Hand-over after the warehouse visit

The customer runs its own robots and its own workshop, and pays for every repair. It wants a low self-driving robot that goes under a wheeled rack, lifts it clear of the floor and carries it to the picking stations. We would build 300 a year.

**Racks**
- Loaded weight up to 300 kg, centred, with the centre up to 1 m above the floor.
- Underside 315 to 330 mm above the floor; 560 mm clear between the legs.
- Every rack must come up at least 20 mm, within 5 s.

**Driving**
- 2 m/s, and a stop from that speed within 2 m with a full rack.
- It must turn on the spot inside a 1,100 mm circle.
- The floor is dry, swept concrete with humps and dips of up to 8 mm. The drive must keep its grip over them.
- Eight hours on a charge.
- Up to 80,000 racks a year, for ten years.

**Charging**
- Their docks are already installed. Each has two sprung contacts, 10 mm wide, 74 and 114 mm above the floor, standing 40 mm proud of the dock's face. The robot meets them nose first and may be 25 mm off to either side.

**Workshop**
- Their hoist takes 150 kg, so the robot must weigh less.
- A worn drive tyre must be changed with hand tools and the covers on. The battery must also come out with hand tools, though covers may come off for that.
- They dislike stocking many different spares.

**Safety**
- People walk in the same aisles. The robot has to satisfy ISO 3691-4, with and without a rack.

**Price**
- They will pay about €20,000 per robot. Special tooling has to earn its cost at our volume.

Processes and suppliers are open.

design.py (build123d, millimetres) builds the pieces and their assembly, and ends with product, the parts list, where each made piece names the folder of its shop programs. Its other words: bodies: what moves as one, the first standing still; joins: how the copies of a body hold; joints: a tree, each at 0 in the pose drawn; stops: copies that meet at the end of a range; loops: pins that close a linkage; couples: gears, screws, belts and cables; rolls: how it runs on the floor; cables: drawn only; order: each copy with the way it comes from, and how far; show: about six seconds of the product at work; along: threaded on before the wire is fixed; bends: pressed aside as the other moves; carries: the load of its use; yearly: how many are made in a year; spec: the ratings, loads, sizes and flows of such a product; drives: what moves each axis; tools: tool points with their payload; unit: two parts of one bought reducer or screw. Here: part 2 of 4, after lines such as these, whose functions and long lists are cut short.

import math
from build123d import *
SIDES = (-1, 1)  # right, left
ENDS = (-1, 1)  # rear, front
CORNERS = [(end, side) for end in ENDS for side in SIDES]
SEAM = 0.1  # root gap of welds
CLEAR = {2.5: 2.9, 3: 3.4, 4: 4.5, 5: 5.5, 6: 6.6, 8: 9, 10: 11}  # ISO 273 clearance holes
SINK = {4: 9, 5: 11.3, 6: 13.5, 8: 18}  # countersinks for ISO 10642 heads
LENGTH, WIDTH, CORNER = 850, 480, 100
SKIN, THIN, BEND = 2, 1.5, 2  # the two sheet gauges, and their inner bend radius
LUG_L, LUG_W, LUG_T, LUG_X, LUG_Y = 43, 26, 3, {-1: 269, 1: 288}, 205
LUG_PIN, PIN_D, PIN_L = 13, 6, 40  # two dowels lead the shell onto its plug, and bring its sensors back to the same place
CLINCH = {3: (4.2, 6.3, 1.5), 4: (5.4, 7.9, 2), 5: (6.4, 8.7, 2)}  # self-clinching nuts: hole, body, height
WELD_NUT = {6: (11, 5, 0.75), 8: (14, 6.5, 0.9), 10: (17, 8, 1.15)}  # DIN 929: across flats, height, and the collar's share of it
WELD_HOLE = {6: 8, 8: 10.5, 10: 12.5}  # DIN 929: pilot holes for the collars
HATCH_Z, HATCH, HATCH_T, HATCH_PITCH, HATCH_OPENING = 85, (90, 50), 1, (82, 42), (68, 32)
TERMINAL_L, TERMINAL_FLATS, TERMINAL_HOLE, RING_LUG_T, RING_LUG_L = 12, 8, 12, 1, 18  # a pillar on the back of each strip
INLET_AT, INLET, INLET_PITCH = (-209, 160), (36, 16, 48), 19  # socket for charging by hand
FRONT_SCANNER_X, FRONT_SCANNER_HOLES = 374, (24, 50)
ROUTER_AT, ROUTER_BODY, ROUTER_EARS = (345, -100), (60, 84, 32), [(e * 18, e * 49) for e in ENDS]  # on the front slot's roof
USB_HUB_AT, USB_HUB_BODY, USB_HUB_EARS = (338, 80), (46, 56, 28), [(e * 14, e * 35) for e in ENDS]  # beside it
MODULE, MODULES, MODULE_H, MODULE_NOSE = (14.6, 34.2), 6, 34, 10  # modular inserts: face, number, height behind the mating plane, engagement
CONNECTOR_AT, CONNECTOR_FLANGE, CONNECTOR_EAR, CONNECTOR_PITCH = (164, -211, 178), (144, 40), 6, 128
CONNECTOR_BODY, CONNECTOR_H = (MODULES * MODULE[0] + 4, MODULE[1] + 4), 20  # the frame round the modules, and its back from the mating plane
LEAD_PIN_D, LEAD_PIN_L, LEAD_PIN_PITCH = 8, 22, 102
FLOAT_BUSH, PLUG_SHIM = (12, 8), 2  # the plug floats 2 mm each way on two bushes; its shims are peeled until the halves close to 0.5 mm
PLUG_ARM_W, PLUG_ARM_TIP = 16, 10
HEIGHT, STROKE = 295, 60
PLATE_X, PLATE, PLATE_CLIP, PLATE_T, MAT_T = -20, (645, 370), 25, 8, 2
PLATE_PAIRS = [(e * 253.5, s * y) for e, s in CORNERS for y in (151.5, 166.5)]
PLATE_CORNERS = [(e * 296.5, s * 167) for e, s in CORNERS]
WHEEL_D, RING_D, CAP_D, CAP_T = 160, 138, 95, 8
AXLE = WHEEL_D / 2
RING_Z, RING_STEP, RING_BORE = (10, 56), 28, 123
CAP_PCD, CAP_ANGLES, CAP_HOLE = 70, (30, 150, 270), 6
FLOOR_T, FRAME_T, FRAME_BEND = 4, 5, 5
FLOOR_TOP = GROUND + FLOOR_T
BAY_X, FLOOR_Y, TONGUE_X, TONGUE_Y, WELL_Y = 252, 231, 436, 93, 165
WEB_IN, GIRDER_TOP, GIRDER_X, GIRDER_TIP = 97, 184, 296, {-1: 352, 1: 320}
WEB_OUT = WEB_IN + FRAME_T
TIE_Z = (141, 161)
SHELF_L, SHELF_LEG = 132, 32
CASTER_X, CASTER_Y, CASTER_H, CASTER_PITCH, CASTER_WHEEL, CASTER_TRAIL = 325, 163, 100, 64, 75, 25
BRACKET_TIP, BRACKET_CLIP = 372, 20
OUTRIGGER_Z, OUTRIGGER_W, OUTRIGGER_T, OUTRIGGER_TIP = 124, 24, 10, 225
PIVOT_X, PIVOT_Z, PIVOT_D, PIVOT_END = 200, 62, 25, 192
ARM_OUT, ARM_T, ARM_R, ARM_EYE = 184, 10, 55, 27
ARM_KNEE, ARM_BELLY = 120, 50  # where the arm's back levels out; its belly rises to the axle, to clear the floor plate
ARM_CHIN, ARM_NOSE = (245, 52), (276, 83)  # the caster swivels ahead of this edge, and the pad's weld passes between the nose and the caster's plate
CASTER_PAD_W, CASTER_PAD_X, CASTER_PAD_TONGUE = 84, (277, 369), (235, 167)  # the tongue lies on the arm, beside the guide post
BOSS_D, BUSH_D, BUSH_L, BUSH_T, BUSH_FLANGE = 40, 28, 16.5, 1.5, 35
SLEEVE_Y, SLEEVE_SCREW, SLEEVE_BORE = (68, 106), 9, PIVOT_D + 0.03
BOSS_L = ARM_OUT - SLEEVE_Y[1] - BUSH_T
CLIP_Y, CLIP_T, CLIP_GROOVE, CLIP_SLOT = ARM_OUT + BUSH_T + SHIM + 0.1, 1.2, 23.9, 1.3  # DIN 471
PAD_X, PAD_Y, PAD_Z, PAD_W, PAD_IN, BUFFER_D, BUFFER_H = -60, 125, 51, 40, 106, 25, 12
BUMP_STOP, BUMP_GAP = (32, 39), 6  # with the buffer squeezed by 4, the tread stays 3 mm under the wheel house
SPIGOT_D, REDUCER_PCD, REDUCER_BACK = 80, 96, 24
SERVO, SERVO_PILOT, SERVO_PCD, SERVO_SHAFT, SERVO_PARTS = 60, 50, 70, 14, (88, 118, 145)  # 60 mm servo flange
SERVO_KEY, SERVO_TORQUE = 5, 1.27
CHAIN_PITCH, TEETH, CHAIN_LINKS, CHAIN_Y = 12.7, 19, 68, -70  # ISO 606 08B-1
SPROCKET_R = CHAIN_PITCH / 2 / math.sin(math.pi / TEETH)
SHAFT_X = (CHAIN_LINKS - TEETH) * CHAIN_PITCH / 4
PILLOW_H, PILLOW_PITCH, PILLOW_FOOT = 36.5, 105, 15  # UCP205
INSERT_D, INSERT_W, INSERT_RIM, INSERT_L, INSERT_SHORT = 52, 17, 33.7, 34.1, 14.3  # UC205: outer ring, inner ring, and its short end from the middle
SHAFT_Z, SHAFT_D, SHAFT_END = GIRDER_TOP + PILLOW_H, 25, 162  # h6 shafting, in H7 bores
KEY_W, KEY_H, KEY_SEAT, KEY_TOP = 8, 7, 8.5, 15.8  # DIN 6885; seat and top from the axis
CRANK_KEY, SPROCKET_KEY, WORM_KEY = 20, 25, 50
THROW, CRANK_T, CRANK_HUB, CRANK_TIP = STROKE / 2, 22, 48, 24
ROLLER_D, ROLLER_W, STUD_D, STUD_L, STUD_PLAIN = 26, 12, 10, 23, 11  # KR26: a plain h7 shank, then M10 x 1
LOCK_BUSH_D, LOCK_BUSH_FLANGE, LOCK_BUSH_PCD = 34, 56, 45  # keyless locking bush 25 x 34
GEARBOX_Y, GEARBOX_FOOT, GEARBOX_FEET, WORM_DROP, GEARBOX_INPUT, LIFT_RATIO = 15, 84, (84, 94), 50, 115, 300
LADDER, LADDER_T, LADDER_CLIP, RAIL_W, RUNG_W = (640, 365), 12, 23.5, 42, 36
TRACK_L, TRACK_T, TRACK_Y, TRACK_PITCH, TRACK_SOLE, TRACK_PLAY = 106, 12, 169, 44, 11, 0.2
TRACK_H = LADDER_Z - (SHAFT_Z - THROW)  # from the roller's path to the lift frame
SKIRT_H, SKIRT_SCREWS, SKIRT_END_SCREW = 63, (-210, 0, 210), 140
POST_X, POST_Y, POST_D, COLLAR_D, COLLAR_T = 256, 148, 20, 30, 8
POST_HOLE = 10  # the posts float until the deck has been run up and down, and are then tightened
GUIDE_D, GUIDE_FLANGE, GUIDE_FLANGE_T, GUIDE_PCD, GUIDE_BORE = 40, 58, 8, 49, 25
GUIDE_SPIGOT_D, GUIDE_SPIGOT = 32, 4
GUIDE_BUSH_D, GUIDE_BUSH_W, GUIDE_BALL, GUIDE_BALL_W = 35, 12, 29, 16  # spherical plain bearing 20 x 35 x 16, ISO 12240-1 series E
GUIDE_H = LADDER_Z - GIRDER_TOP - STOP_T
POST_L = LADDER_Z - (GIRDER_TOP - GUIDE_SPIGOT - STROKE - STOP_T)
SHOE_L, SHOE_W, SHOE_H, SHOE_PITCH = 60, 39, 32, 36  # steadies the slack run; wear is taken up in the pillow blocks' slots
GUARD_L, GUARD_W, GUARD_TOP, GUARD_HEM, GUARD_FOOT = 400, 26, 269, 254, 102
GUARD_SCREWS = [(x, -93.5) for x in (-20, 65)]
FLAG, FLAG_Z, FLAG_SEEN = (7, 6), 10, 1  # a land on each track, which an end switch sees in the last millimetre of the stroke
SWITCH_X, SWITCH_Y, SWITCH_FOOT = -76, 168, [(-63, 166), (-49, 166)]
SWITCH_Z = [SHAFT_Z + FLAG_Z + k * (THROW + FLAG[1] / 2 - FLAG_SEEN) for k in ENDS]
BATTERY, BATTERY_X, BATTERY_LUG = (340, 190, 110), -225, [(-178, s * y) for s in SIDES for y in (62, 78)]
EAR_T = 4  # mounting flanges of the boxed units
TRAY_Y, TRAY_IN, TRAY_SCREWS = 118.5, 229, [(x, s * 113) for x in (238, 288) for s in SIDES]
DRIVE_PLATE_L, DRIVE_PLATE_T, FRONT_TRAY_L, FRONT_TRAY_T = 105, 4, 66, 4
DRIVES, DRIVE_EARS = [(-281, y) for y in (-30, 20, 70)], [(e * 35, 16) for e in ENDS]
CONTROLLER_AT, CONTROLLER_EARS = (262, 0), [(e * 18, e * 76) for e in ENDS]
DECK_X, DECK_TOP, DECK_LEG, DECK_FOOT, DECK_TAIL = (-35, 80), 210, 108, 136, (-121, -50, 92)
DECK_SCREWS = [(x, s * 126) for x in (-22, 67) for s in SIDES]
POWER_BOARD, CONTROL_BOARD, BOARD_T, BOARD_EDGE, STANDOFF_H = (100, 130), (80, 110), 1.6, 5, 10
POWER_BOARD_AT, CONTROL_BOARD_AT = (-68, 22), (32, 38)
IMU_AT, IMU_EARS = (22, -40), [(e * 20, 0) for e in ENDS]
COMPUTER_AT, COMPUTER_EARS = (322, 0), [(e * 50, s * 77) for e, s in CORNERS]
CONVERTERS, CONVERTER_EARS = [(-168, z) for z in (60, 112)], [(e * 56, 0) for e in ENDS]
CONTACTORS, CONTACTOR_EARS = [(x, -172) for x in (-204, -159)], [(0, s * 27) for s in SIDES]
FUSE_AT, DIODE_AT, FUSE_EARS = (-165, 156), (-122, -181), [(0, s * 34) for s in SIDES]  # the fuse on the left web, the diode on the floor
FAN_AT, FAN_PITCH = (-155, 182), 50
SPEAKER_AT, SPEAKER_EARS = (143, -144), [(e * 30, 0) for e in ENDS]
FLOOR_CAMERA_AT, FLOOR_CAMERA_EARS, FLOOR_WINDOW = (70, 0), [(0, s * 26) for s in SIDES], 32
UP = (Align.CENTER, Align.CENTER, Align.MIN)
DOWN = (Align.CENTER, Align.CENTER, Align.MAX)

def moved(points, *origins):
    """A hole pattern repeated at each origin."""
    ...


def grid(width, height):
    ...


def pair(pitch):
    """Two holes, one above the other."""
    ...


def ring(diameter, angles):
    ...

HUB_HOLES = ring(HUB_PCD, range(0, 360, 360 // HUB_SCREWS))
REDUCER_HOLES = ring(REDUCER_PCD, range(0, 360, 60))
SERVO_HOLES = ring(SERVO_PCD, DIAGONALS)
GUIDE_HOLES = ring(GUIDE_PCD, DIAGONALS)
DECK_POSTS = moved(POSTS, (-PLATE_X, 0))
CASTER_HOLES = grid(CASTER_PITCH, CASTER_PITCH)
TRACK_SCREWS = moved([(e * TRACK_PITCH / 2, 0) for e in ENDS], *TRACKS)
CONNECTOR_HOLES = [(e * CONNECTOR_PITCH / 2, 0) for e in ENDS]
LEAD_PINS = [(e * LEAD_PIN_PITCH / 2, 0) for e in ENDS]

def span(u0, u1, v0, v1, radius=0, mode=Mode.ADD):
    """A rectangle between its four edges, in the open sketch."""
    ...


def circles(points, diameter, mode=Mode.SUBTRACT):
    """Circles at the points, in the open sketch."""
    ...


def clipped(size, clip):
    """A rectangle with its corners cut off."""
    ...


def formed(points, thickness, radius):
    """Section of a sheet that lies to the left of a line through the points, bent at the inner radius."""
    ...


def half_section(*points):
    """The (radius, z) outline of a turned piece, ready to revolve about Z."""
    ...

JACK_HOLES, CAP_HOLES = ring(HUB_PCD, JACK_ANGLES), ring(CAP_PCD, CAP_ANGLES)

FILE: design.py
def make_caster_bracket():
    """For the rear casters; the front ones are on the rockers."""
    half, top = CASTER_Y - WEB_OUT - SEAM / 2, CASTER_H + FRAME_T
    with BuildPart() as bracket:
        with BuildSketch(Plane.XZ):
            add(formed([(BRACKET_TIP, top), (BAY_X - FRAME_T, top), (BAY_X - FRAME_T, FLOOR_TOP + SEAM)], FRAME_T, FRAME_BEND))
        extrude(amount=half, both=True)
        chamfer(bracket.edges().filter_by(Axis.Z).group_by(Axis.X)[-1], BRACKET_CLIP)
        with BuildSketch(Plane.XY.offset(top)):
            circles(moved(CASTER_HOLES, (CASTER_X, 0)), WELD_HOLE[8], Mode.ADD)
            circles(moved(pair(2 * (LUG_Y - CASTER_Y)), (LUG_X[-1], 0)), 5, Mode.ADD)
        extrude(amount=-FRAME_T, mode=Mode.SUBTRACT)
    return bracket.part


def make_outrigger():
    """Reaches over a front caster to the shell's lug; the origin is at the lug's screw."""
    with BuildPart() as bar:
        with BuildSketch() as outline:
            span(-OUTRIGGER_W / 2, OUTRIGGER_W / 2, WEB_OUT + SEAM - LUG_Y, OUTRIGGER_TIP - LUG_Y)
            fillet(outline.vertices().group_by(Axis.Y)[-1], 5)
            circles([(0, 0)], 5)
            circles([(0, LUG_PIN)], PIN_D)
        extrude(amount=-OUTRIGGER_T)
    return bar.part


def make_plug_arm():
    """Two reach out from the right web, over the rocker and under the track, to the shell's plug; the origin is at the plug's screw."""
    with BuildPart() as bar:
        with BuildSketch() as outline:
            span(-PLUG_ARM_W / 2, PLUG_ARM_W / 2, -PLUG_ARM_TIP, -WEB_OUT - SEAM - CONNECTOR_AT[1])
            fillet(outline.vertices().group_by(Axis.Y)[0], 5)
            circles([(0, 0)], 5)
        extrude(amount=-OUTRIGGER_T)
    return bar.part


def make_cross_tie():
    """Two tie the girders' ends; the third stands on the floor, as the battery's stop."""
    with BuildPart() as tie:
        with BuildSketch():
            Rectangle(2 * (WEB_IN - SEAM), TIE_Z[1] - TIE_Z[0])
        extrude(amount=FRAME_T)
    return tie.part


def make_gearbox_shelf():
    half = SHELF_L / 2
    with BuildPart() as shelf:
        with BuildSketch(Plane.XZ):
            add(formed([(half, -SHELF_LEG), (half, 0), (-half, 0), (-half, -SHELF_LEG)], FRAME_T, FRAME_BEND))
        extrude(amount=WEB_IN - SEAM, both=True)
        with BuildSketch():
            circles(moved(grid(*GEARBOX_FEET), (0, GEARBOX_Y)), WELD_HOLE[6], Mode.ADD)
        extrude(amount=-FRAME_T, mode=Mode.SUBTRACT)
    return shelf.part


def tube(bore, outside, length, lead_in=0.5):
    with BuildPart() as bush:
        with BuildSketch():
            Circle(outside / 2)
            Circle(bore / 2, mode=Mode.SUBTRACT)
        extrude(amount=length)
        if lead_in:
            chamfer(bush.edges().filter_by(GeomType.CIRCLE), lead_in)
    return bush.part


def make_pivot_sleeve():
    with BuildPart() as sleeve:
        add(tube(SLEEVE_BORE, BOSS_D, SLEEVE_Y[1] - SLEEVE_Y[0]))
        with BuildSketch(Plane.YZ):
            circles([(0, SLEEVE_SCREW)], 8, Mode.ADD)
        extrude(amount=BOSS_D, mode=Mode.SUBTRACT)
    return sleeve.part


def make_pivot_shaft():
    with BuildPart() as shaft:
        Cylinder(PIVOT_D / 2, 2 * PIVOT_END)
        chamfer(shaft.edges().filter_by(GeomType.CIRCLE), 1)
        for side in SIDES:
            with BuildSketch(Plane.XY.offset(side * CLIP_Y)):
                Circle(PIVOT_D)
                Circle(CLIP_GROOVE / 2, mode=Mode.SUBTRACT)
            extrude(amount=side * CLIP_SLOT, mode=Mode.SUBTRACT)
    return shaft.part


# ---------------------------------------------------------------- Bogies

ARM_PIVOT, ARM_BORE = (PIVOT_X, PIVOT_Z - AXLE), SPIGOT_D + 0.05


def make_rocker_arm():
    """The axle is at the origin; pivot and caster lie ahead of it, the buffers behind."""
    tail, low = PAD_X - PAD_W / 2 - 4, PAD_Z - AXLE - 10
    belly, back = ARM_PIVOT[1] - ARM_EYE, CASTER_H - SEAM - AXLE
    tangent = math.degrees(math.atan2(back, ARM_KNEE) + math.acos(ARM_R / math.hypot(back, ARM_KNEE)))
    with BuildPart() as arm:
        with BuildSketch():
            Circle(ARM_R)
            Polygon((0, ARM_BELLY - AXLE), *[(PIVOT_X + e * ARM_EYE / 2, belly) for e in ENDS], *moved([ARM_CHIN, ARM_NOSE], (0, -AXLE)),
                    (ARM_NOSE[0], back), (ARM_KNEE, back), *ring(2 * ARM_R, [tangent]), align=None)
            span(tail, 0, low, low + 28, radius=6)
            circles([(0, 0)], ARM_BORE)
            circles([ARM_PIVOT], BOSS_D + 2 * SEAM)
            circles(REDUCER_HOLES, CLEAR[6])
        extrude(amount=ARM_T / 2, both=True)
    return arm.part


def make_rocker_boss():
    return tube(BUSH_D, BOSS_D, BOSS_L)


def make_rocker_pad():
    with BuildPart() as pad:
        with BuildSketch() as outline:
            span(-PAD_W / 2, PAD_W / 2, PAD_IN - PAD_Y, ARM_OUT - ARM_T - PAD_Y - SEAM)
            fillet(outline.vertices().group_by(Axis.Y)[0], 8)
            circles([(0, 0)], CLEAR[6])
        extrude(amount=ARM_T)
    return pad.part


def make_caster_pad():
    """Welded on the rocker by a 5.5 mm fillet that runs unbroken round its nose; turned over for the right one. The origin is on the caster's swivel."""
    rear, front = (x - CASTER_X for x in CASTER_PAD_X)
    half = CASTER_PAD_W / 2
    with BuildPart() as pad:
        with BuildSketch() as outline:
            span(rear, front, -half, half)
            span(CASTER_PAD_TONGUE[0] - CASTER_X, 0, CASTER_PAD_TONGUE[1] - CASTER_Y, half)
            fillet(outline.vertices(), 6)
            circles(CASTER_HOLES, 8)
        extrude(amount=ARM_T / 2, both=True)
    return pad.part


def make_bump_stop():
    """Stands out from the web, over the rocker's upper buffer."""
    with BuildPart() as stop:
        with BuildSketch() as outline:
            span(-BUMP_STOP[0] / 2, BUMP_STOP[0] / 2, WEB_OUT + SEAM - PAD_Y, WEB_OUT + BUMP_STOP[1] - PAD_Y)
            fillet(outline.vertices().group_by(Axis.Y)[-1], 8)
        extrude(amount=ARM_T)
    return stop.part


# ---------------------------------------------------------------- Lift

SPROCKET_KEY_Y = CHAIN_Y - 10.4
CRANK_KEY_Y = SHAFT_END - CRANK_T / 2
CRANK_SEATS = [(s * (CRANK_KEY_Y + KEY_W), CRANK_KEY + 2 * KEY_W, 1) for s in SIDES]
# key seats: middle, length, and 1 on top or -1 underneath
DRIVE_SEATS = CRANK_SEATS + [(GEARBOX_Y, WORM_KEY, 1), (SPROCKET_KEY_Y, SPROCKET_KEY, -1)]


def crank_shaft(seats):
    with BuildPart() as shaft:
        Cylinder(SHAFT_D / 2, 2 * SHAFT_END, rotation=(0, 90, 0))
        chamfer(shaft.edges().filter_by(GeomType.CIRCLE), 1)
        for middle, length, way in seats:
            with BuildSketch(Plane.XY.offset(way * KEY_SEAT)):
                with Locations((middle, 0)):
                    SlotOverall(length + 0.1, KEY_W)
            extrude(amount=way * KEY_H, mode=Mode.SUBTRACT)
    return shaft.part


def make_drive_shaft():
    return crank_shaft(DRIVE_SEATS)


def make_idler_shaft():
    return crank_shaft(CRANK_SEATS)


def crank_outline():
    flare = math.degrees(math.acos((CRANK_HUB - CRANK_TIP) / 2 / THROW))
    tangents = (180 - flare, 180 + flare)
    with BuildSketch() as outline:
        Circle(CRANK_HUB / 2)
        circles([(-THROW, 0)], CRANK_TIP, Mode.ADD)
        Polygon(*ring(CRANK_HUB, tangents), *moved(ring(CRANK_TIP, tangents[::-1]), (-THROW, 0)), align=None)
    return outline.sketch


CRANK_LEAD_IN, STUD_SEAT = 0.5, STUD_PLAIN + 1


def make_crank():
    """The roller's stud lies on -X, its shank in a reamed H7 seat and its end in M10 x 1 behind that; key and set screw on +X."""
    with BuildPart() as crank:
        with BuildSketch():
            add(crank_outline())
            circles([(0, 0)], SHAFT_D)
            circles([(-THROW, 0)], STUD_D)
        extrude(amount=CRANK_T)
        chamfer(crank.edges().filter_by(GeomType.CIRCLE).filter_by(lambda edge: abs(edge.radius - SHAFT_D / 2) < 0.01), CRANK_LEAD_IN)
        chamfer(crank.edges().filter_by(GeomType.CIRCLE).group_by(Axis.Z)[-1].sort_by(SortBy.RADIUS)[0], CRANK_LEAD_IN)
        with BuildSketch():
            span(0, KEY_TOP, -KEY_W / 2, KEY_W / 2)
        extrude(amount=CRANK_T, mode=Mode.SUBTRACT)
        with BuildSketch(Plane.YZ):
            circles([(0, CRANK_T / 2)], 6, Mode.ADD)
        extrude(amount=CRANK_HUB, mode=Mode.SUBTRACT)
    return crank.part


TRACK_SLOT = (STROKE + ROLLER_D + 6, ROLLER_D + TRACK_PLAY)  # long enough for a whole turn, so that an overrun strikes nothing
TRACK_THREAD, TRACK_CLIP = 18, 18


def track_outline():
    with BuildSketch() as outline:
        span(-TRACK_L / 2, TRACK_L / 2, -ROLLER_D / 2 - TRACK_SOLE, TRACK_H)
        fillet(outline.vertices().group_by(Axis.Y)[0], 12)
        chamfer(outline.vertices().group_by(Axis.Y)[-1], TRACK_CLIP)
        span(0, TRACK_L / 2 + FLAG[0], FLAG_Z - FLAG[1] / 2, FLAG_Z + FLAG[1] / 2)
        fillet(outline.vertices().filter_by(lambda corner: corner.X > 0 and abs(corner.Y - FLAG_Z) < FLAG[1]), 2)
    return outline.sketch


def make_track():
    """The roller lifts on the slot's roof and draws the deck down on its floor; the track hangs from a face that is milled square to the slot."""
    with BuildPart() as track:
        with BuildSketch():
            add(track_outline())
            with Locations((0, -TRACK_PLAY / 2)):
                SlotOverall(*TRACK_SLOT, mode=Mode.SUBTRACT)
        extrude(amount=TRACK_T / 2, both=True)
        with BuildSketch(Plane.XZ.offset(-TRACK_H)):
            circles([(e * TRACK_PITCH / 2, 0) for e in ENDS], 6, Mode.ADD)
        extrude(amount=TRACK_THREAD, mode=Mode.SUBTRACT)
    return track.part


SKIRT_THREAD = 12
SKIRT_HOLES = [((x, s * LADDER[1] / 2), (0, s)) for s in SIDES for x in SKIRT_SCREWS]
SKIRT_HOLES += [((e * LADDER[0] / 2, s * SKIRT_END_SCREW), (e, 0)) for e, s in CORNERS]


def make_lift_frame():
    """Two rails and two rungs, cut from one plate; centred under the load plate."""
    inner = LADDER[1] / 2 - RAIL_W
    with BuildPart() as frame:
        with BuildSketch():
            add(clipped(LADDER, LADDER_CLIP))
            span(RUNG_W / 2 - POST_X - PLATE_X, POST_X - RUNG_W / 2 - PLATE_X, -inner, inner, radius=20, mode=Mode.SUBTRACT)
            span(-LENGTH, -POST_X - RUNG_W / 2 - PLATE_X, 8 - inner, inner - 8, radius=12, mode=Mode.SUBTRACT)
            circles(PLATE_PAIRS, 6)
            circles(PLATE_CORNERS, 5)
            circles(DECK_POSTS, POST_HOLE)
        extrude(amount=LADDER_T)
        with Locations(*[(x - PLATE_X, y, LADDER_T) for x, y in TRACK_SCREWS]):
            CounterSinkHole(CLEAR[6] / 2, SINK[6] / 2, counter_sink_angle=90)
        with Locations(*[Plane((*at, LADDER_T / 2), z_dir=(*out, 0)).location for at, out in SKIRT_HOLES]):
            Cylinder(4 / 2, SKIRT_THREAD, align=DOWN, mode=Mode.SUBTRACT)
    return frame.part


def make_skirt():
    """Half of the guard under the raised plate; flush with the plate's edge, so that no fingertip gets under it."""
    x, y = LADDER[0] / 2 + 0.1, LADDER[1] / 2
    clip = LADDER_CLIP - 0.5
    with BuildPart() as skirt:
        with BuildSketch(Plane.XY.offset(LADDER_T - 1)):
            add(formed([(-x, 1), (-x, y - clip), (clip - x, y), (x - clip, y), (x, y - clip), (x, 1)], THIN, BEND))
        extrude(amount=1 - SKIRT_H)
        with Locations(*[Plane((*at, LADDER_T / 2), z_dir=(*out, 0)).location for at, out in SKIRT_HOLES]):
            Cylinder(CLEAR[4] / 2, 4 * THIN, mode=Mode.SUBTRACT)
    return skirt.part


POST_THREAD = 20


def make_guide_post():
    """Hardened and ground shafting, tapped at both ends."""
    with BuildPart() as post:
        Cylinder(POST_D / 2, POST_L, align=DOWN)
        chamfer(post.edges().filter_by(GeomType.CIRCLE), 1)
        with Locations((0, 0, 0), (0, 0, POST_THREAD - POST_L)):
            Cylinder(8 / 2, POST_THREAD, align=DOWN, mode=Mode.SUBTRACT)
    return post.part


def make_post_collar():
    """The upper stop, which also keeps the deck on the robot."""
    with BuildPart() as collar:
        Cylinder(COLLAR_D / 2, COLLAR_T, align=DOWN)
        CounterSinkHole(CLEAR[8] / 2, SINK[8] / 2, counter_sink_angle=90)
    return collar.part


GUIDE_SEAT_Z = GUIDE_H - GUIDE_BUSH_W
GUIDE_BELOW = [(GUIDE_SPIGOT_D / 2 - 0.5, -GUIDE_SPIGOT), (GUIDE_SPIGOT_D / 2, 0.5 - GUIDE_SPIGOT), (GUIDE_SPIGOT_D / 2, 0), (GUIDE_FLANGE / 2, 0)]
GUIDE_ABOVE = [(GUIDE_FLANGE / 2, GUIDE_FLANGE_T), (GUIDE_D / 2, GUIDE_FLANGE_T), (GUIDE_D / 2, GUIDE_H - 0.5), (GUIDE_D / 2 - 0.5, GUIDE_H)]
GUIDE_INSIDE = [(GUIDE_BORE / 2 + 0.5, -GUIDE_SPIGOT), (GUIDE_BORE / 2, 0.5 - GUIDE_SPIGOT), (GUIDE_BORE / 2, GUIDE_SEAT_Z - 3), (GUIDE_BALL / 2 + 1, GUIDE_SEAT_Z),
                (GUIDE_BUSH_D / 2, GUIDE_SEAT_Z), (GUIDE_BUSH_D / 2, GUIDE_H - 0.5), (GUIDE_BUSH_D / 2 + 0.5, GUIDE_H)]


def make_guide_housing():
    """Holds one self-aligning bush in an H7 seat, so that it may lean with the folded flange; its ends take the stop rings."""
    with BuildPart() as housing:
        revolve(half_section(*GUIDE_BELOW, *GUIDE_ABOVE, *GUIDE_INSIDE[::-1]), Axis.Z)
        with BuildSketch():
            circles(GUIDE_HOLES, CLEAR[5], Mode.ADD)
        extrude(amount=GUIDE_FLANGE_T, mode=Mode.SUBTRACT)
    return housing.part


SHOE_THREAD = 20


def shoe_outline():
    with BuildSketch() as outline:
        Rectangle(SHOE_L, SHOE_H)
        chamfer(outline.vertices().group_by(Axis.Y)[-1], 3)
    return outline.sketch

def make_chain_shoe():
    """Is pushed up in its slots against the slack run, and clamped."""
    with BuildPart() as shoe:
        extrude(shoe_outline(), amount=-SHOE_W)
        with BuildSketch():
            circles([(e * SHOE_PITCH / 2, 0) for e in ENDS], 5, Mode.ADD)
        extrude(amount=-SHOE_THREAD, mode=Mode.SUBTRACT)
    return shoe.part


def make_chain_guard():
    """Roofs the chain and keeps hands and harness off it; one leg stands on the board tray."""
    outer, inner, foot = CHAIN_Y - GUARD_W / 2, CHAIN_Y + GUARD_W / 2, DECK_TOP + THIN
    with BuildPart() as guard:
        with BuildSketch(Plane.YZ):
            add(formed([(inner, GUARD_HEM), (inner, GUARD_TOP), (outer, GUARD_TOP), (outer, foot), (-GUARD_FOOT, foot)], THIN, BEND))
        extrude(amount=GUARD_L / 2, both=True)
        with BuildSketch(Plane.XZ.offset(-CHAIN_Y)):  # clears the sprockets' hubs
            for end, start in zip(ENDS, DECK_X):
                span(start, end * GUARD_L, 0, GUARD_HEM, radius=5)
        extrude(amount=GUARD_FOOT, mode=Mode.SUBTRACT)
        with BuildSketch(Plane.XY.offset(DECK_TOP)):
            circles(GUARD_SCREWS, CLEAR[4], Mode.ADD)
        extrude(amount=THIN, mode=Mode.SUBTRACT)
    return guard.part


def make_switch_bracket():
    """Holds the two end switches in front of the left rear track."""
    with BuildPart() as bracket:
        with BuildSketch(Plane.XZ.offset(-SWITCH_Y - 8.5)):
            add(formed([(SWITCH_X, SWITCH_Z[1] + 8), (SWITCH_X, GIRDER_TOP), (SWITCH_FOOT[1][0] + 7, GIRDER_TOP)], LUG_T, LUG_T))
        extrude(amount=18)
        with BuildSketch(Plane.XY.offset(GIRDER_TOP)):
            circles(SWITCH_FOOT, CLEAR[5], Mode.ADD)
        extrude(amount=LUG_T, mode=Mode.SUBTRACT)
        with BuildSketch(Plane.YZ.offset(SWITCH_X)):
            circles([(SWITCH_Y, z) for z in SWITCH_Z], 8, Mode.ADD)
        extrude(amount=LUG_T, mode=Mode.SUBTRACT)
    return bracket.part


# ---------------------------------------------------------------- Trays and boards

def tray(end, length, thickness, tapped):
    with BuildPart() as plate:
        with BuildSketch():
            span(end * TRAY_IN, end * (TRAY_IN + length), -TRAY_Y, TRAY_Y, radius=4)
            circles([(end * x, y) for x, y in TRAY_SCREWS], CLEAR[5])
            circles(tapped, 4)
        extrude(amount=thickness)
    return plate.part


def make_drive_plate():
    """Spreads the heat of the three servo drives into the girders."""
    return tray(-1, DRIVE_PLATE_L, DRIVE_PLATE_T, moved(DRIVE_EARS, *DRIVES))


def make_front_tray():
    return tray(1, FRONT_TRAY_L, FRONT_TRAY_T, moved(CONTROLLER_EARS, CONTROLLER_AT))


def board_holes(size):
    return grid(size[0] - 2 * BOARD_EDGE, size[1] - 2 * BOARD_EDGE)


BOARD_POSTS = moved(board_holes(POWER_BOARD), POWER_BOARD_AT) + moved(board_holes(CONTROL_BOARD), CONTROL_BOARD_AT)
DECK_NUTS = moved(IMU_EARS, IMU_AT) + GUARD_SCREWS


def make_board_tray():
    """Bridges the lift motor, between the two runs of the chain."""
    half = [(DECK_FOOT, GIRDER_TOP + SKIN), (DECK_LEG, GIRDER_TOP + SKIN), (DECK_LEG, DECK_TOP)]
    with BuildPart() as deck:
        with BuildSketch(Plane.YZ.offset(DECK_X[0])):
            add(formed(half + [(-y, z) for y, z in half[::-1]], SKIN, BEND))
        extrude(amount=DECK_X[1] - DECK_X[0])
        with BuildSketch(Plane.XY.offset(DECK_TOP)):
            span(DECK_TAIL[0], 0, *DECK_TAIL[1:], radius=5)
        extrude(amount=-SKIN)
        with BuildSketch():
            circles(DECK_SCREWS, CLEAR[5], Mode.ADD)
            circles(BOARD_POSTS, 4.2, Mode.ADD)
            circles(DECK_NUTS, CLINCH[4][0], Mode.ADD)
        extrude(amount=HEIGHT, mode=Mode.SUBTRACT)
    return deck.part


def bare_board(size):
    with BuildPart() as board:
        with BuildSketch():
            Rectangle(*size)
            circles(board_holes(size), 3.2)
        extrude(amount=BOARD_T)
    return board.part


def make_power_board():
    return bare_board(POWER_BOARD)


def make_control_board():
    return bare_board(CONTROL_BOARD)


# ---------------------------------------------------------------- Fasteners

CAP_HEADS = {3: (5.5, 2.5), 4: (7, 3), 5: (8.5, 4), 6: (10, 5), 8: (13, 6), 10: (16, 8)}  # ISO 4762: head, key
BUTTON_HEADS = {2.5: (4.7, 1.4, 1.5), 3: (5.7, 1.65, 2), 4: (7.6, 2.2, 2.5), 8: (14, 4.4, 5)}  # ISO 7380: head, height, key
SUNK_KEYS = {4: 2.5, 5: 3, 6: 4, 8: 5}  # ISO 10642


def hexagon(across_flats, mode=Mode.ADD):
    RegularPolygon(across_flats / 2, 6, major_radius=False, mode=mode)


def socket_screw(outline, top, key, depth):
    with BuildPart() as screw:
        revolve(half_section(*outline), Axis.Z)
        with BuildSketch(Plane.XY.offset(top)):
            hexagon(key)
        extrude(amount=-depth, mode=Mode.SUBTRACT)
    return screw.part


def shank(size, length):
    return [(0, -length), (0.4 * size, -length), (size / 2, 0.1 * size - length)]


def cap_screw(size, length):
    head, key = CAP_HEADS[size]
    return socket_screw([*shank(size, length), (size / 2, 0), (head / 2, 0), (head / 2, 0.9 * size), (head / 2 - 0.1 * size, size), (0, size)], size, key, 0.55 * size)


def button_screw(size, length):
    head, height, key = BUTTON_HEADS[size]
    dome = [(head / 2, 0), (head / 2, 0.2 * height), (0.42 * head, 0.6 * height), (0.26 * head, height), (0, height)]
    return socket_screw([*shank(size, length), (size / 2, 0), *dome], height, key, 0.7 * height)


def sunk_screw(size, length):
    return socket_screw([*shank(size, length), (size / 2, -0.62 * size), (1.12 * size, 0), (0, 0)], 0, SUNK_KEYS[size], 0.45 * size)


def set_screw(size, length):
    return socket_screw([*shank(size, length), (size / 2, 0), (0, 0)], 0, size / 2, size / 2)


def nut(size, across_flats, height):
    with BuildPart() as part:
        with BuildSketch():
            hexagon(across_flats)
            Circle(size / 2, mode=Mode.SUBTRACT)
        extrude(amount=height)
    return part.part


def weld_nut(size):
    """z = 0 bears on the plate; the collar centres it in its pilot hole."""
    across_flats, height, collar = WELD_NUT[size]
    with BuildPart() as part:
        add(nut(size, across_flats, height - collar))
        add(stepped((WELD_HOLE[size] - 0.1, -collar, 0), bore=size))
    return part.part


def lock_nut(size, across_flats, height):
    with BuildPart() as part:
        add(nut(size, across_flats, 0.8 * size))
        add(stepped((across_flats - 0.4, 0, height), bore=size))
    return part.part


def clinch_nut(size):
    hole, body, height = CLINCH[size]
    return stepped((body, 0, height), (hole, -0.9, 0), bore=size)


def dowel(diameter, length):
    with BuildPart() as pin:
        Cylinder(diameter / 2, length, align=UP)
        chamfer(pin.edges().filter_by(GeomType.CIRCLE), 0.1 * diameter)
    return pin.part


def stepped(*rings, bore=0):
    """A round bought piece from its (diameter, from z, to z) steps."""
    with BuildPart() as part:
        for diameter, start, end in rings:
            with Locations((0, 0, start)):
                Cylinder(diameter / 2, end - start, align=UP)
        if bore:
            Cylinder(bore / 2, LENGTH, mode=Mode.SUBTRACT)
    return part.part


def parallel_key(length):
    with BuildPart() as key:
        with BuildSketch():
            SlotOverall(length, KEY_W)
        extrude(amount=KEY_H)
    return key.part


CLIP_BACK, CLIP_LUG, CLIP_LUG_W, CLIP_GAP, CLIP_HOLE = 3, 4.4, 4, 4.2, 2  # DIN 471


def make_circlip():
    """Sits on the groove's floor; the ring thins toward its lugs."""
    inner, across = CLIP_GROOVE / 2, (CLIP_GAP + CLIP_LUG_W) / 2
    down = math.sqrt((inner + CLIP_LUG - CLIP_HOLE) ** 2 - across**2)
    with BuildPart() as clip:
        with BuildSketch() as outline:
            with Locations((0, 0.2 * CLIP_BACK)):
                Circle(inner + 0.8 * CLIP_BACK)
            span(-across - CLIP_LUG_W / 2, across + CLIP_LUG_W / 2, -2 * inner, -0.6 * inner)
            Circle(inner + CLIP_LUG, mode=Mode.INTERSECT)
            Circle(inner, mode=Mode.SUBTRACT)
            span(-CLIP_GAP / 2, CLIP_GAP / 2, -2 * inner, 0, mode=Mode.SUBTRACT)
            fillet(outline.vertices(), 0.15 * CLIP_BACK)
            circles([(s * across, -down) for s in SIDES], CLIP_HOLE)
        extrude(amount=CLIP_T)
    return clip.part


# ---------------------------------------------------------------- Bought drive parts

def servo_section(start, end, bore):
    """A length of the servo's square body, relieved at its corners for the flange screws."""
    with BuildPart() as body:
        with BuildSketch(Plane.XY.offset(-start)):
            Rectangle(SERVO, SERVO)
            with Locations(*grid(SERVO, SERVO)):
                RectangleRounded(21, 21, 4, mode=Mode.SUBTRACT)
            Circle(bore / 2, mode=Mode.SUBTRACT)
        extrude(amount=start - end)
    return body.part


SERVO_PLUGS = (77, 103, 133)  # power, brake and encoder, back from the flange


def servo_plug(back, length):
    with Locations((SERVO / 2, 0, -back)):
        Box(12, 22, length, align=(Align.MIN, Align.CENTER, Align.CENTER))


def make_servo_stator():
    with BuildPart() as stator:
        with BuildSketch():
            RectangleRounded(SERVO, SERVO, 4)
            circles(SERVO_HOLES, CLEAR[5])
        extrude(amount=-8)
        Cylinder(SERVO_PILOT / 2 - 0.02, 3, align=UP)
        add(servo_section(8, SERVO_PARTS[0], 1))
        servo_plug(SERVO_PLUGS[0], 16)
        add(stepped((SERVO_SHAFT + 0.1, -SERVO_PARTS[0], 3), (33, -78, -14)), mode=Mode.SUBTRACT)
    return stator.part


def make_servo_brake():
    with BuildPart() as brake:
        add(servo_section(*SERVO_PARTS[:2], SERVO_SHAFT + 0.1))
        servo_plug(SERVO_PLUGS[1], 10)
        add(stepped((37, -105.2, -100.8)), mode=Mode.SUBTRACT)
    return brake.part


def make_servo_encoder():
    with BuildPart() as encoder:
        add(servo_section(*SERVO_PARTS[1:], 1))
        servo_plug(SERVO_PLUGS[2], 14)
        add(stepped((SERVO_SHAFT + 0.1, -134, -SERVO_PARTS[1]), (31, -134, -130), (2, -SERVO_PARTS[2], -134)), mode=Mode.SUBTRACT)
        add(stepped((2, -SERVO_PARTS[2], -134)))
    return encoder.part


def make_servo_rotor():
    """Keyed shaft, magnets, brake disc and code disc."""
    with BuildPart() as rotor:
        add(stepped((SERVO_SHAFT, -133, 30), (32, -77.8, -14.2), (36, -105, -101), (30, -133, -131.5)))
        with BuildSketch(Plane.YZ):
            with Locations((0, 17)):
                SlotOverall(22, SERVO_KEY, rotation=90)
        extrude(amount=SERVO_SHAFT / 2 + 2)
    return rotor.part


def servo_socket(start):
    """The keyed bore for the servo's shaft, whose flange lies at z = start."""
    with BuildPart() as socket:
        with BuildSketch(Plane.XY.offset(start)):
            Circle(SERVO_SHAFT / 2)
            span(0, SERVO_SHAFT / 2 + 2.3, -SERVO_KEY / 2, SERVO_KEY / 2)
        extrude(amount=30)
    return socket.part


HUB_BEARING, HUB_BEARING_Z, HUB_SEAL_Z = (60, 78, 10), (16, 28), 10.5  # 61812
DRUM_FLOOR = 38.5


def make_reducer_housing():
    """Motor adapter, mounting flange and the spindle that the drum runs on."""
    with BuildPart() as housing:
        add(stepped((SPIGOT_D, -REDUCER_BACK, 0), (2 * ARM_R - 2, 0, 9), (HUB_BEARING[0], 9, 38)))
        add(stepped((SERVO_PILOT, -REDUCER_BACK, 3.5 - REDUCER_BACK), (26.2, -REDUCER_BACK, 10.2), (14.2, 10, 38)), mode=Mode.SUBTRACT)
        add(stepped((59.4, -REDUCER_BACK, 1.55 - REDUCER_BACK), bore=54), mode=Mode.SUBTRACT)
        with BuildSketch():
            circles(REDUCER_HOLES, 6, Mode.ADD)
        extrude(amount=9, mode=Mode.SUBTRACT)
        with BuildSketch(Plane.XY.offset(-REDUCER_BACK)):
            circles(SERVO_HOLES, 5, Mode.ADD)
        extrude(amount=12, mode=Mode.SUBTRACT)
    return housing.part


def make_reducer_sun():
    with BuildPart() as sun:
        add(stepped((26, 4 - REDUCER_BACK, 10), (14, 10, DRUM_FLOOR - 0.3)))
        add(servo_socket(-REDUCER_BACK), mode=Mode.SUBTRACT)
    return sun.part


def make_reducer_drum():
    face = RING_Z[1] - CAP_T
    with BuildPart() as drum:
        add(stepped((RING_BORE - 1, RING_Z[0], RING_STEP), (CAP_D, RING_STEP, face)))
        add(stepped((HUB_BEARING[1], 0, DRUM_FLOOR)), mode=Mode.SUBTRACT)
        with BuildSketch(Plane.XY.offset(RING_Z[0])):
            circles(HUB_HOLES, 5, Mode.ADD)
        extrude(amount=RING_STEP - RING_Z[0], mode=Mode.SUBTRACT)
        with BuildSketch(Plane.XY.offset(face)):
            circles(CAP_HOLES, 5, Mode.ADD)
            Circle(CAP_HOLE / 2)
        extrude(amount=-8.5, mode=Mode.SUBTRACT)
    return drum.part


def make_hub_bearing_inner():
    bore, _, width = HUB_BEARING
    with BuildPart() as race:
        add(tube(bore, bore + 6, width, 0))
        with Locations((0, 0, width / 2)):
            Torus(bore / 2 + 4.5, 2.4)  # the row of balls
    return race.part


def make_hub_bearing_outer():
    bore, outside, width = HUB_BEARING
    with BuildPart() as race:
        add(tube(outside - 6, outside, width, 0))
        with Locations((0, 0, width / 2)):
            Torus(bore / 2 + 4.5, 2.45, mode=Mode.SUBTRACT)
    return race.part


def make_hub_seal():
    inner, outer = HUB_BEARING[0] / 2 + 0.05, HUB_BEARING[1] / 2
    with BuildPart() as seal:
        revolve(half_section((inner + 1.5, 0), (outer, 0), (outer, 5), (outer - 1.5, 5), (outer - 1.5, 1.5), (inner + 3, 1.5), (inner + 2, 4.5), (inner, 3.5)), Axis.Z)
    return seal.part


def make_o_ring():
    with BuildPart() as seal:
        Torus(28, 1)
    return seal.part


def make_bump_buffer():
    return stepped((BUFFER_D, 0, BUFFER_H), (6, -ARM_T - 6, 0))


def make_droop_buffer():
    with BuildPart() as buffer:
        Cylinder(BUFFER_D / 2, BUFFER_H, align=DOWN)
        Cylinder(6 / 2, 7, align=DOWN, mode=Mode.SUBTRACT)
    return buffer.part


CASTER_PLATE_T, CASTER_RACE = 5, 10


def make_caster_plate():
    """z = 0 is the floor."""
    under = CASTER_H - CASTER_PLATE_T
    with BuildPart() as plate:
        with BuildSketch(Plane.XY.offset(under)):
            RectangleRounded(CASTER_PITCH + 20, CASTER_PITCH + 20, 8)
            circles(CASTER_HOLES, CLEAR[8])
        extrude(amount=CASTER_PLATE_T)
        add(stepped((40, under - CASTER_RACE, under), (52, under - CASTER_RACE, under - CASTER_RACE / 2)))
    return plate.part


def make_caster_fork():
    under, axle = CASTER_H - CASTER_PLATE_T, (-CASTER_TRAIL, CASTER_WHEEL / 2)
    with BuildPart() as fork:
        add(stepped((68, CASTER_WHEEL + 4, under - 0.1)))
        with BuildSketch(Plane.XZ):
            circles([axle], 30, Mode.ADD)
            Polygon((axle[0] - 15, axle[1]), (axle[0] + 12, axle[1] - 9), (28, CASTER_WHEEL + 4), (-30, CASTER_WHEEL + 4), align=None)
            circles([axle], 12.1)
        extrude(amount=8, both=True)
        add(stepped((40.1, under - CASTER_RACE, under), (52.1, under - CASTER_RACE - 0.1, under - CASTER_RACE / 2 + 0.1)), mode=Mode.SUBTRACT)
    return fork.part


def make_caster_wheels():
    with BuildPart() as wheels:
        for side in SIDES:
            with BuildSketch(Plane.XZ.offset(side * 8.2)):
                Circle(CASTER_WHEEL / 2)
            extrude(amount=side * 16.8)
        fillet(wheels.edges().filter_by(GeomType.CIRCLE), 3)
        Cylinder(6, 20, rotation=(90, 0, 0))
    return wheels.part


PILLOW_L, PILLOW_W, PILLOW_TOP, PILLOW_BODY, PILLOW_SLOT = 140, 38, 71, 27, (18, 13)  # UCP205
GRUB_D, GRUB_KEY, GRUB_BACK = 6, 3, 5  # two grub screws, 120 degrees apart, lock the insert on its shaft


def make_pillow_block_housing():
    hub = PILLOW_TOP - PILLOW_H
    with BuildPart() as housing:
        with BuildSketch():
            RectangleRounded(PILLOW_L, PILLOW_W, 0.3 * PILLOW_W)
        extrude(amount=PILLOW_FOOT)
        fillet(housing.edges().group_by(Axis.Z)[-1], 2)
        with BuildSketch(Plane.XZ):
            with Locations((0, PILLOW_H)):
                Circle(hub)
            Polygon((-1.12 * hub, 0.5 * PILLOW_FOOT), (1.12 * hub, 0.5 * PILLOW_FOOT), (hub, PILLOW_H), (-hub, PILLOW_H), align=None)
        extrude(amount=PILLOW_BODY / 2, both=True)
        split(bisect_by=Plane.XY)  # nothing hangs below the foot
        with Locations(Pos(0, 0, PILLOW_H) * Rot(0, 40, 0)):  # the grease nipple
            Cylinder(3.5, hub + 3, align=UP)
            Cylinder(2.2, hub + 7, align=UP)
        with Locations((0, 0, PILLOW_H)):
            Sphere(INSERT_D / 2 + 0.2, mode=Mode.SUBTRACT)  # the insert swivels in this seat
        with Locations((0, PILLOW_BODY / 2, PILLOW_H)):
            Box(INSERT_W + 0.6, PILLOW_BODY, INSERT_D + 0.4, mode=Mode.SUBTRACT)  # the insert goes in here, turned on edge
        Box(1.7 * hub, PILLOW_W - 14, 0.6 * PILLOW_FOOT, mode=Mode.SUBTRACT)  # hollow below
        with BuildSketch():
            with Locations((-PILLOW_PITCH / 2, 0), (PILLOW_PITCH / 2, 0)):
                SlotOverall(*PILLOW_SLOT)
        extrude(amount=PILLOW_FOOT, mode=Mode.SUBTRACT)
    return housing.part


def make_pillow_block_outer_ring():
    with BuildPart() as race:
        Sphere(INSERT_D / 2)
        Cylinder(INSERT_D, INSERT_W, mode=Mode.INTERSECT)
        Cylinder(INSERT_RIM / 2 + 0.05, INSERT_W, mode=Mode.SUBTRACT)
        with Locations((0, 0, -INSERT_W / 2), (0, 0, INSERT_W / 2)):
            Cylinder(0.2 * INSERT_RIM + 0.3 * INSERT_D, 2.4, mode=Mode.SUBTRACT)  # the seals lie a little deep
    return Location((0, 0, PILLOW_H), (90, 0, 0)) * race.part


def make_pillow_block_inner_ring():
    with BuildPart() as race:
        Cylinder(INSERT_RIM / 2, INSERT_L, align=UP)
        chamfer(race.edges().filter_by(GeomType.CIRCLE), 0.6)
        Cylinder(SHAFT_D / 2, 3 * INSERT_L, mode=Mode.SUBTRACT)
        for turn in (80, -160):
            side = Pos(0, 0, INSERT_L - GRUB_BACK) * Rot(0, 0, turn) * Pos(INSERT_RIM / 2, 0, 0) * Rot(0, 90, 0)
            with Locations(side):
                Cylinder(GRUB_D / 2, 1.6, mode=Mode.SUBTRACT)  # a grub screw, just under the surface
            with BuildSketch(Plane(side)):
                RegularPolygon(GRUB_KEY / math.sqrt(3), 6)
            extrude(amount=-3, mode=Mode.SUBTRACT)
    return Location((0, INSERT_SHORT, PILLOW_H), (90, 0, 0)) * race.part


def sprocket(bore):
    """A tooth gap points along +X, and the hub along +Z."""
    with BuildPart() as wheel:
        with BuildSketch():
            Circle(82.4 / 2)
            with PolarLocations(SPROCKET_R, TEETH):
                Circle(4.3, mode=Mode.SUBTRACT)
                Polygon((-1.8, 3.9), (-1.8, -3.9), (4, -6), (4, 6), align=None, mode=Mode.SUBTRACT)
        extrude(amount=3.6, both=True)
        Cylinder(30, 24.4, align=UP)
        Hole(bore / 2)
    return wheel.part


def make_sprocket():
    with BuildPart() as wheel:
        add(sprocket(SHAFT_D))
        with BuildSketch():
            span(0, KEY_TOP, -KEY_W / 2, KEY_W / 2)
        extrude(amount=30, both=True, mode=Mode.SUBTRACT)
        with BuildSketch(Plane.YZ):
            circles([(0, 14)], 6, Mode.ADD)
        extrude(amount=31, mode=Mode.SUBTRACT)
    return wheel.part


def make_idler_sprocket():
    return sprocket(LOCK_BUSH_D)


def make_locking_bush():
    """Six screws draw its cones together; it is tightened with all four cranks down and the chain taut, which times the shafts."""
    with BuildPart() as bush:
        add(stepped((LOCK_BUSH_D, -6, 22), (LOCK_BUSH_FLANGE, -22, -6), bore=SHAFT_D))
        with BuildSketch(Plane.XY.offset(-22)):
            with PolarLocations(LOCK_BUSH_PCD / 2, 6):
                Circle(CAP_HEADS[6][0] / 2)
                hexagon(CAP_HEADS[6][1], Mode.SUBTRACT)
        extrude(amount=-6)
        with BuildSketch(Plane.XY.offset(-22)):  # the cones' slit
            span(-0.5, 0.5, 0, LOCK_BUSH_FLANGE)
        extrude(amount=44, mode=Mode.SUBTRACT)
    return bush.part


def make_guide_bush():
    """Ball and ring are drawn as one piece"""
    with BuildPart() as bush:
        Sphere(GUIDE_BALL / 2)
        Cylinder(GUIDE_BALL, GUIDE_BALL_W, mode=Mode.INTERSECT)
        Cylinder(GUIDE_BUSH_D / 2, GUIDE_BUSH_W)
        Hole((POST_D + 0.1) / 2)
    return bush.part


def chain_pins():
    """The pins, a pitch apart, from the top of the rear sprocket round the front one."""
    run, wrap, pins = (CHAIN_LINKS - TEETH) / 2, TEETH / 2, []
    for k in range(CHAIN_LINKS):
        way, step = (1, k) if k < run + wrap else (-1, k - run - wrap)
        turn = math.radians(360 / TEETH * max(step - run, 0))
        pins.append((way * (min(step, run) * CHAIN_PITCH - SHAFT_X + SPROCKET_R * math.sin(turn)), way * SPROCKET_R * math.cos(turn)))
    return pins


def make_chain():
    pins = chain_pins()
    with BuildPart() as chain:
        with BuildSketch(Plane.XY.offset(3.9)):
            SlotCenterToCenter(2 * SHAFT_X, 2 * SPROCKET_R + 11.8)
            SlotCenterToCenter(2 * SHAFT_X, 2 * SPROCKET_R - 11.8, mode=Mode.SUBTRACT)
        extrude(amount=3.4)
        mirror(about=Plane.XY)
        with BuildSketch():
            circles(pins, 8.5, Mode.ADD)
        extrude(amount=3.9, both=True)
    return chain.part


def make_roller_stud():
    """z = 0 bears on the crank."""
    with BuildPart() as stud:
        add(stepped((STUD_D, -STUD_L, 0), (17, 0, 1), (13, 1, ROLLER_W + 1), (17, ROLLER_W + 0.4, ROLLER_W + 1)))
        with BuildSketch(Plane.XY.offset(ROLLER_W + 1)):
            hexagon(5)
        extrude(amount=-5, mode=Mode.SUBTRACT)
    return stud.part


def make_roller():
    return stepped((ROLLER_D, 1.05, ROLLER_W + 0.35), bore=13.05)


WORM_PLANE = Plane((-GEARBOX_INPUT, 0, -WORM_DROP), x_dir=(0, 1, 0), z_dir=(1, 0, 0))  # the servo's flange


def make_gearbox_housing():
    """Worm box with a planetary stage on its input; the origin is on the hollow output shaft."""
    with BuildPart() as housing:
        with BuildSketch(Plane.XZ):
            span(-58, 58, -GEARBOX_FOOT, 58, radius=14)
        extrude(amount=36, both=True)
        with BuildSketch(Plane.XZ):
            Circle(35)
        extrude(amount=43, both=True)
        with BuildSketch(Plane.XY.offset(-GEARBOX_FOOT)):
            RectangleRounded(GEARBOX_FEET[0] + 18, GEARBOX_FEET[1] + 16, 6)
            circles(grid(*GEARBOX_FEET), CLEAR[6])
        extrude(amount=10)
        with BuildSketch(WORM_PLANE):
            RectangleRounded(SERVO, SERVO, 4)
        extrude(amount=16)
        with Locations(WORM_PLANE.location):
            Cylinder(SERVO / 2 - 1, GEARBOX_INPUT - 50, align=UP)
            add(stepped((SERVO_PILOT, 0, 3.5), (26.2, 0, 36.2), (23.2, 36, GEARBOX_INPUT + 45.2)), mode=Mode.SUBTRACT)
        with BuildSketch(WORM_PLANE):
            circles(SERVO_HOLES, 5, Mode.ADD)
        extrude(amount=12, mode=Mode.SUBTRACT)
        Cylinder(20.05, 100, rotation=(90, 0, 0), mode=Mode.SUBTRACT)
        Cylinder(41, 22.2, rotation=(90, 0, 0), mode=Mode.SUBTRACT)
    return housing.part


def make_gearbox_worm():
    with BuildPart() as worm:
        add(stepped((26, 4, 36), (23, 36, GEARBOX_INPUT + 45)))
        add(servo_socket(0), mode=Mode.SUBTRACT)
    return worm.part


def make_gearbox_wheel():
    with BuildPart() as wheel:
        add(stepped((40, -46, 46), (76, -11, 11), bore=SHAFT_D))
        with BuildSketch():
            span(0, KEY_TOP, -KEY_W / 2, KEY_W / 2)
        extrude(amount=46, both=True, mode=Mode.SUBTRACT)
    return wheel.part


def make_end_switch():
    return stepped((8, -18, 17), (6, 17, 22))


# ---------------------------------------------------------------- Bought electrics

def cased(body, ears, foot, sockets=(), fins=0):
    """A boxed unit on a mounting flange: body and sockets as (x0, x1, y0, y1, z0, z1), M4 holes at the ears."""
    with BuildPart() as unit:
        with BuildSketch():
            span(*foot, radius=3)
            circles(ears, CLEAR[4])
        extrude(amount=EAR_T)
        for x0, x1, y0, y1, z0, z1 in (body, *sockets):
            with BuildSketch(Plane.XY.offset(z0)):
                span(x0, x1, y0, y1, radius=1.5)
            extrude(amount=z1 - z0)
        if fins:
            with BuildSketch(Plane.XY.offset(body[5])):
                with Locations(((body[0] + body[1]) / 2, (body[2] + body[3]) / 2)):
                    with GridLocations(0, (body[3] - body[2]) / (fins + 1), 1, fins):
                        Rectangle(body[1] - body[0], 3.5)
            extrude(amount=-8, mode=Mode.SUBTRACT)
    return unit.part


DRIVE_FACE, DRIVE_SOCKETS = 56, (14, 29, 44, 59)  # motor, supply, brake and encoder, bus and safe torque off


def make_servo_drive():
    return cased((-50, 48, -24, 8, 3, 72), DRIVE_EARS, (-50, 48, -24, 24), [(46, DRIVE_FACE, -18, 2, z - 6, z + 6) for z in DRIVE_SOCKETS], fins=3)


def make_computer():
    return cased((-68, 66, -70, 70, 3, 58), COMPUTER_EARS, (-68, 66, -84, 84), [(-66, -6, -64, 64, 50, 64)], fins=13)


def make_safety_controller():
    return cased((-30, 30, -69, 69, 3, 26), CONTROLLER_EARS, (-30, 30, -82, 82), [(x, x + 14, -66, 66, 26, 32) for x in (-27, 13)])


def flanged_box(size, ears):
    """A small unit whose sockets lie in its two ends, over the flange."""
    x, y, foot = size[0] / 2, size[1] / 2, ears[1][1] + 6
    return cased((-x, x, -y, y, 3, size[2]), ears, (-x, x, -foot, foot))


def make_router():
    return flanged_box(ROUTER_BODY, ROUTER_EARS)


def make_usb_hub():
    return flanged_box(USB_HUB_BODY, USB_HUB_EARS)


def make_converter():
    return cased((-48, 48, -24, 24, 3, 26), CONVERTER_EARS, (-62, 62, -24, 24), [(e * 40 - 7, e * 40 + 7, -12, 12, 16, 32) for e in ENDS], fins=5)


def make_contactor():
    with BuildPart() as contactor:
        add(cased((-16, 16, -16, 16, 3, 12), CONTACTOR_EARS, (-16, 16, -33, 33)))
        Cylinder(20, 52, align=UP)
        with Locations(*[(0, s * 10, 52) for s in SIDES]):
            Cylinder(4, 8, align=UP)
    return contactor.part


def make_fuse_holder():
    return cased((-12, 12, -27, 27, 3, 24), FUSE_EARS, (-12, 12, -40, 40), [(-5, 5, s * 18 - 5, s * 18 + 5, 24, 32) for s in SIDES])


def make_charge_diode():
    return cased((-12, 12, -27, 27, 3, 16), FUSE_EARS, (-12, 12, -40, 40), [(-8, 8, s * 18 - 6, s * 18 + 6, 16, 32) for s in SIDES])


def make_inertial_unit():
    with BuildPart() as unit:
        with BuildSketch():
            RectangleRounded(50, 24, 3)
            circles(IMU_EARS, CLEAR[4])
        extrude(amount=EAR_T)
        Box(30, 24, 14, align=UP)
    return unit.part


def make_speaker():
    with BuildPart() as speaker:
        with BuildSketch():
            Circle(26)
            SlotOverall(70, 14)
            circles(SPEAKER_EARS, CLEAR[4])
        extrude(amount=EAR_T)
        revolve(half_section((0, 3), (25, 3), (14, 14), (14, 24), (0, 24)), Axis.Z)
        revolve(half_section((0, 0), (22, 0), (8, 9), (0, 9)), Axis.Z, mode=Mode.SUBTRACT)
    return speaker.part


def make_floor_camera():
    with BuildPart() as camera:
        add(cased((-19, 19, -19, 19, 3, 42), FLOOR_CAMERA_EARS, (-19, 19, -32, 32)))
        add(stepped((FLOOR_WINDOW - 2, 0, 6), bore=14), mode=Mode.SUBTRACT)  # ring light round the lens
    return camera.part


def make_fan():
    with BuildPart() as fan:
        with BuildSketch():
            RectangleRounded(60, 60, 4)
            circles(grid(FAN_PITCH, FAN_PITCH), 4.3)
            Circle(28.5, mode=Mode.SUBTRACT)
        extrude(amount=25)
        with BuildSketch(Plane.XY.offset(4)):
            Circle(15.5)
            with PolarLocations(21, 7):
                Rectangle(17, 4, rotation=20)
        extrude(amount=19)
    return fan.part


BATTERY_SOCKET, BATTERY_STRAP = (35, 0), (100, 15, 20)


def make_battery():
    length, width, height = BATTERY
    with BuildPart() as battery:
        Box(length, width - 1, height, align=UP)
        fillet(battery.edges().filter_by(Axis.X), 4)
        with BuildSketch():
            span(-length / 2 - 15, -length / 2, -85, 85)
            circles(BATTERY_LUG, CLEAR[4])
        extrude(amount=EAR_T)
        with BuildSketch(Plane.YZ.offset(-length / 2)):  # main switch, behind the hatch
            with Locations((0, HATCH_Z - FLOOR_TOP)):
                RectangleRounded(40, 22, 3)
        extrude(amount=-10)
        with BuildSketch(Plane.XY.offset(height - 8)):  # strap to pull it out by
            with Locations((-length / 2, 0)):
                RectangleRounded(2 * BATTERY_STRAP[1], BATTERY_STRAP[0], 10)
                RectangleRounded(2 * BATTERY_STRAP[1] - 4, BATTERY_STRAP[0] - 4, 8, mode=Mode.SUBTRACT)
        extrude(amount=-BATTERY_STRAP[2])
        with Locations((*BATTERY_SOCKET, height)):
            Box(INLET[0] + 0.2, INLET[1] + 0.2, 15, align=DOWN, mode=Mode.SUBTRACT)
    return battery.part


def make_battery_plug():
    with BuildPart() as plug:
        with Locations((0, 0, -15)):
            Box(INLET[0], INLET[1], 39, align=UP)
    return plug.part


def make_charge_inlet():
    """Two-pole 50 A housing; z = 0 is its mouth."""
    with BuildPart() as inlet:
        Box(*INLET, align=DOWN)
        with Locations(*[(e * 9, 1, 0) for e in ENDS]):
            Box(13, 9, 14, align=DOWN, mode=Mode.SUBTRACT)
        with Locations((0, -INLET[1] / 2, 0)):
            Box(5, 8, 6, align=DOWN, mode=Mode.SUBTRACT)
        with BuildSketch(Plane.XZ):
            circles([(e * INLET_PITCH / 2, -23) for e in ENDS], CLEAR[3], Mode.ADD)
        extrude(amount=INLET[1], both=True, mode=Mode.SUBTRACT)
    return inlet.part


def connector_half(way, gap):
    """Frame, flange and modules of one half; z = 0 is the mating plane, and way is 1 for the upper half."""
    with BuildPart() as half:
        with BuildSketch(Plane.XY.offset(way * gap)):
            RectangleRounded(*CONNECTOR_BODY, 2)
            circles(LEAD_PINS, 2 * LEAD_PIN_D, Mode.ADD)
        extrude(amount=way * (CONNECTOR_H - gap))
        with BuildSketch(Plane.XY.offset(way * CONNECTOR_H)):
            RectangleRounded(*CONNECTOR_FLANGE, 4)
        extrude(amount=-way * CONNECTOR_EAR)
        with BuildSketch(Plane.XY.offset(way * CONNECTOR_H)):
            with GridLocations(MODULE[0], 0, MODULES, 1):
                Rectangle(MODULE[0] - 0.4, MODULE[1])
        extrude(amount=way * (MODULE_H - CONNECTOR_H))
    return half.part


def module_noses(play):
    """The plug's modules stand into the socket's; with play, the room for them."""
    with BuildPart() as noses:
        with BuildSketch():
            with GridLocations(MODULE[0], 0, MODULES, 1):
                RectangleRounded(MODULE[0] - 2.6 + play, MODULE[1] - 2.6 + play, 1)
        extrude(amount=MODULE_NOSE + play)
    return noses.part


def make_shell_socket():
    """The shell's half; its cones catch the plug's pins up to 5 mm off centre."""
    with BuildPart() as socket:
        add(connector_half(1, 0.5))
        add(module_noses(0.3), mode=Mode.SUBTRACT)
        with Locations(*[Location((x, y, 0.5), (180, 0, 0)) for x, y in LEAD_PINS]):
            CounterSinkHole(LEAD_PIN_D / 2 + 0.1, LEAD_PIN_D - 1, counter_sink_angle=60)
        with Locations(*CONNECTOR_HOLES):
            Hole(CLEAR[4] / 2)
    return socket.part


def make_shell_plug():
    """The frame's half; its two floating bushes are drawn as part of it"""
    radius = LEAD_PIN_D / 2
    with BuildPart() as pin:
        revolve(half_section((0, 0), (radius, 0), (radius, LEAD_PIN_L - 6), (radius / 2, LEAD_PIN_L), (0, LEAD_PIN_L)), Axis.Z)
    with BuildPart() as plug:
        add(connector_half(-1, 0))
        add(module_noses(0))
        with Locations(*LEAD_PINS):
            add(pin.part)
        with Locations(*[(x, y, -CONNECTOR_H) for x, y in CONNECTOR_HOLES]):
            Cylinder(FLOAT_BUSH[0] / 2, FLOAT_BUSH[1], align=UP)
            Hole(CLEAR[5] / 2)
    return plug.part

def make_terminal_pillar():
    """z = 0 bears on the copper."""
    with BuildPart() as pillar:
        add(nut(5, TERMINAL_FLATS, TERMINAL_L))
        add(stepped((5, -6, 0), (6, 0, 3)))
    return pillar.part


def make_ring_lug():
    """Its barrel points along +X."""
    with BuildPart() as lug:
        with BuildSketch():
            Circle(5)
            span(0, RING_LUG_L, -3, 3)
            Circle(5.3 / 2, mode=Mode.SUBTRACT)
        extrude(amount=RING_LUG_T)
        with BuildSketch(Plane.YZ.offset(RING_LUG_L)):
            circles([(0, 3.5)], 7, Mode.ADD)
        extrude(amount=-10)
    return lug.part


def make_front_scanner():
    """Hangs head down from z = 0, its display toward +X."""
    with BuildPart() as scanner:
        with BuildSketch() as body:
            span(-38, 44, -38, 38)
            chamfer(body.vertices(), 7)
        extrude(amount=-41)
        revolve(half_section((0, -41), (36, -41), (30, -59), (41, -65), (41, -70), (35, -75), (0, -75)), Axis.Z)
        with Locations(Location((30, -38, -26), (90, 0, 0))):  # cap over the service socket
            Cylinder(7, 6, align=UP)
            Cylinder(5, 8, align=UP)
        with BuildSketch(Plane.YZ.offset(44)):
            span(-28, 28, -38, -10, radius=2)
        extrude(amount=-0.8, mode=Mode.SUBTRACT)
        with BuildSketch(Plane.YZ.offset(43.2)):  # four lamps and a digit
            with Locations((-5, -28)):
                with GridLocations(10, 0, 4, 1):
                    Circle(2)
            span(18, 25, -29, -18)
        extrude(amount=0.8)
        with BuildSketch():
            circles(grid(*FRONT_SCANNER_HOLES), 5, Mode.ADD)
        extrude(amount=-10, mode=Mode.SUBTRACT)
    return scanner.part
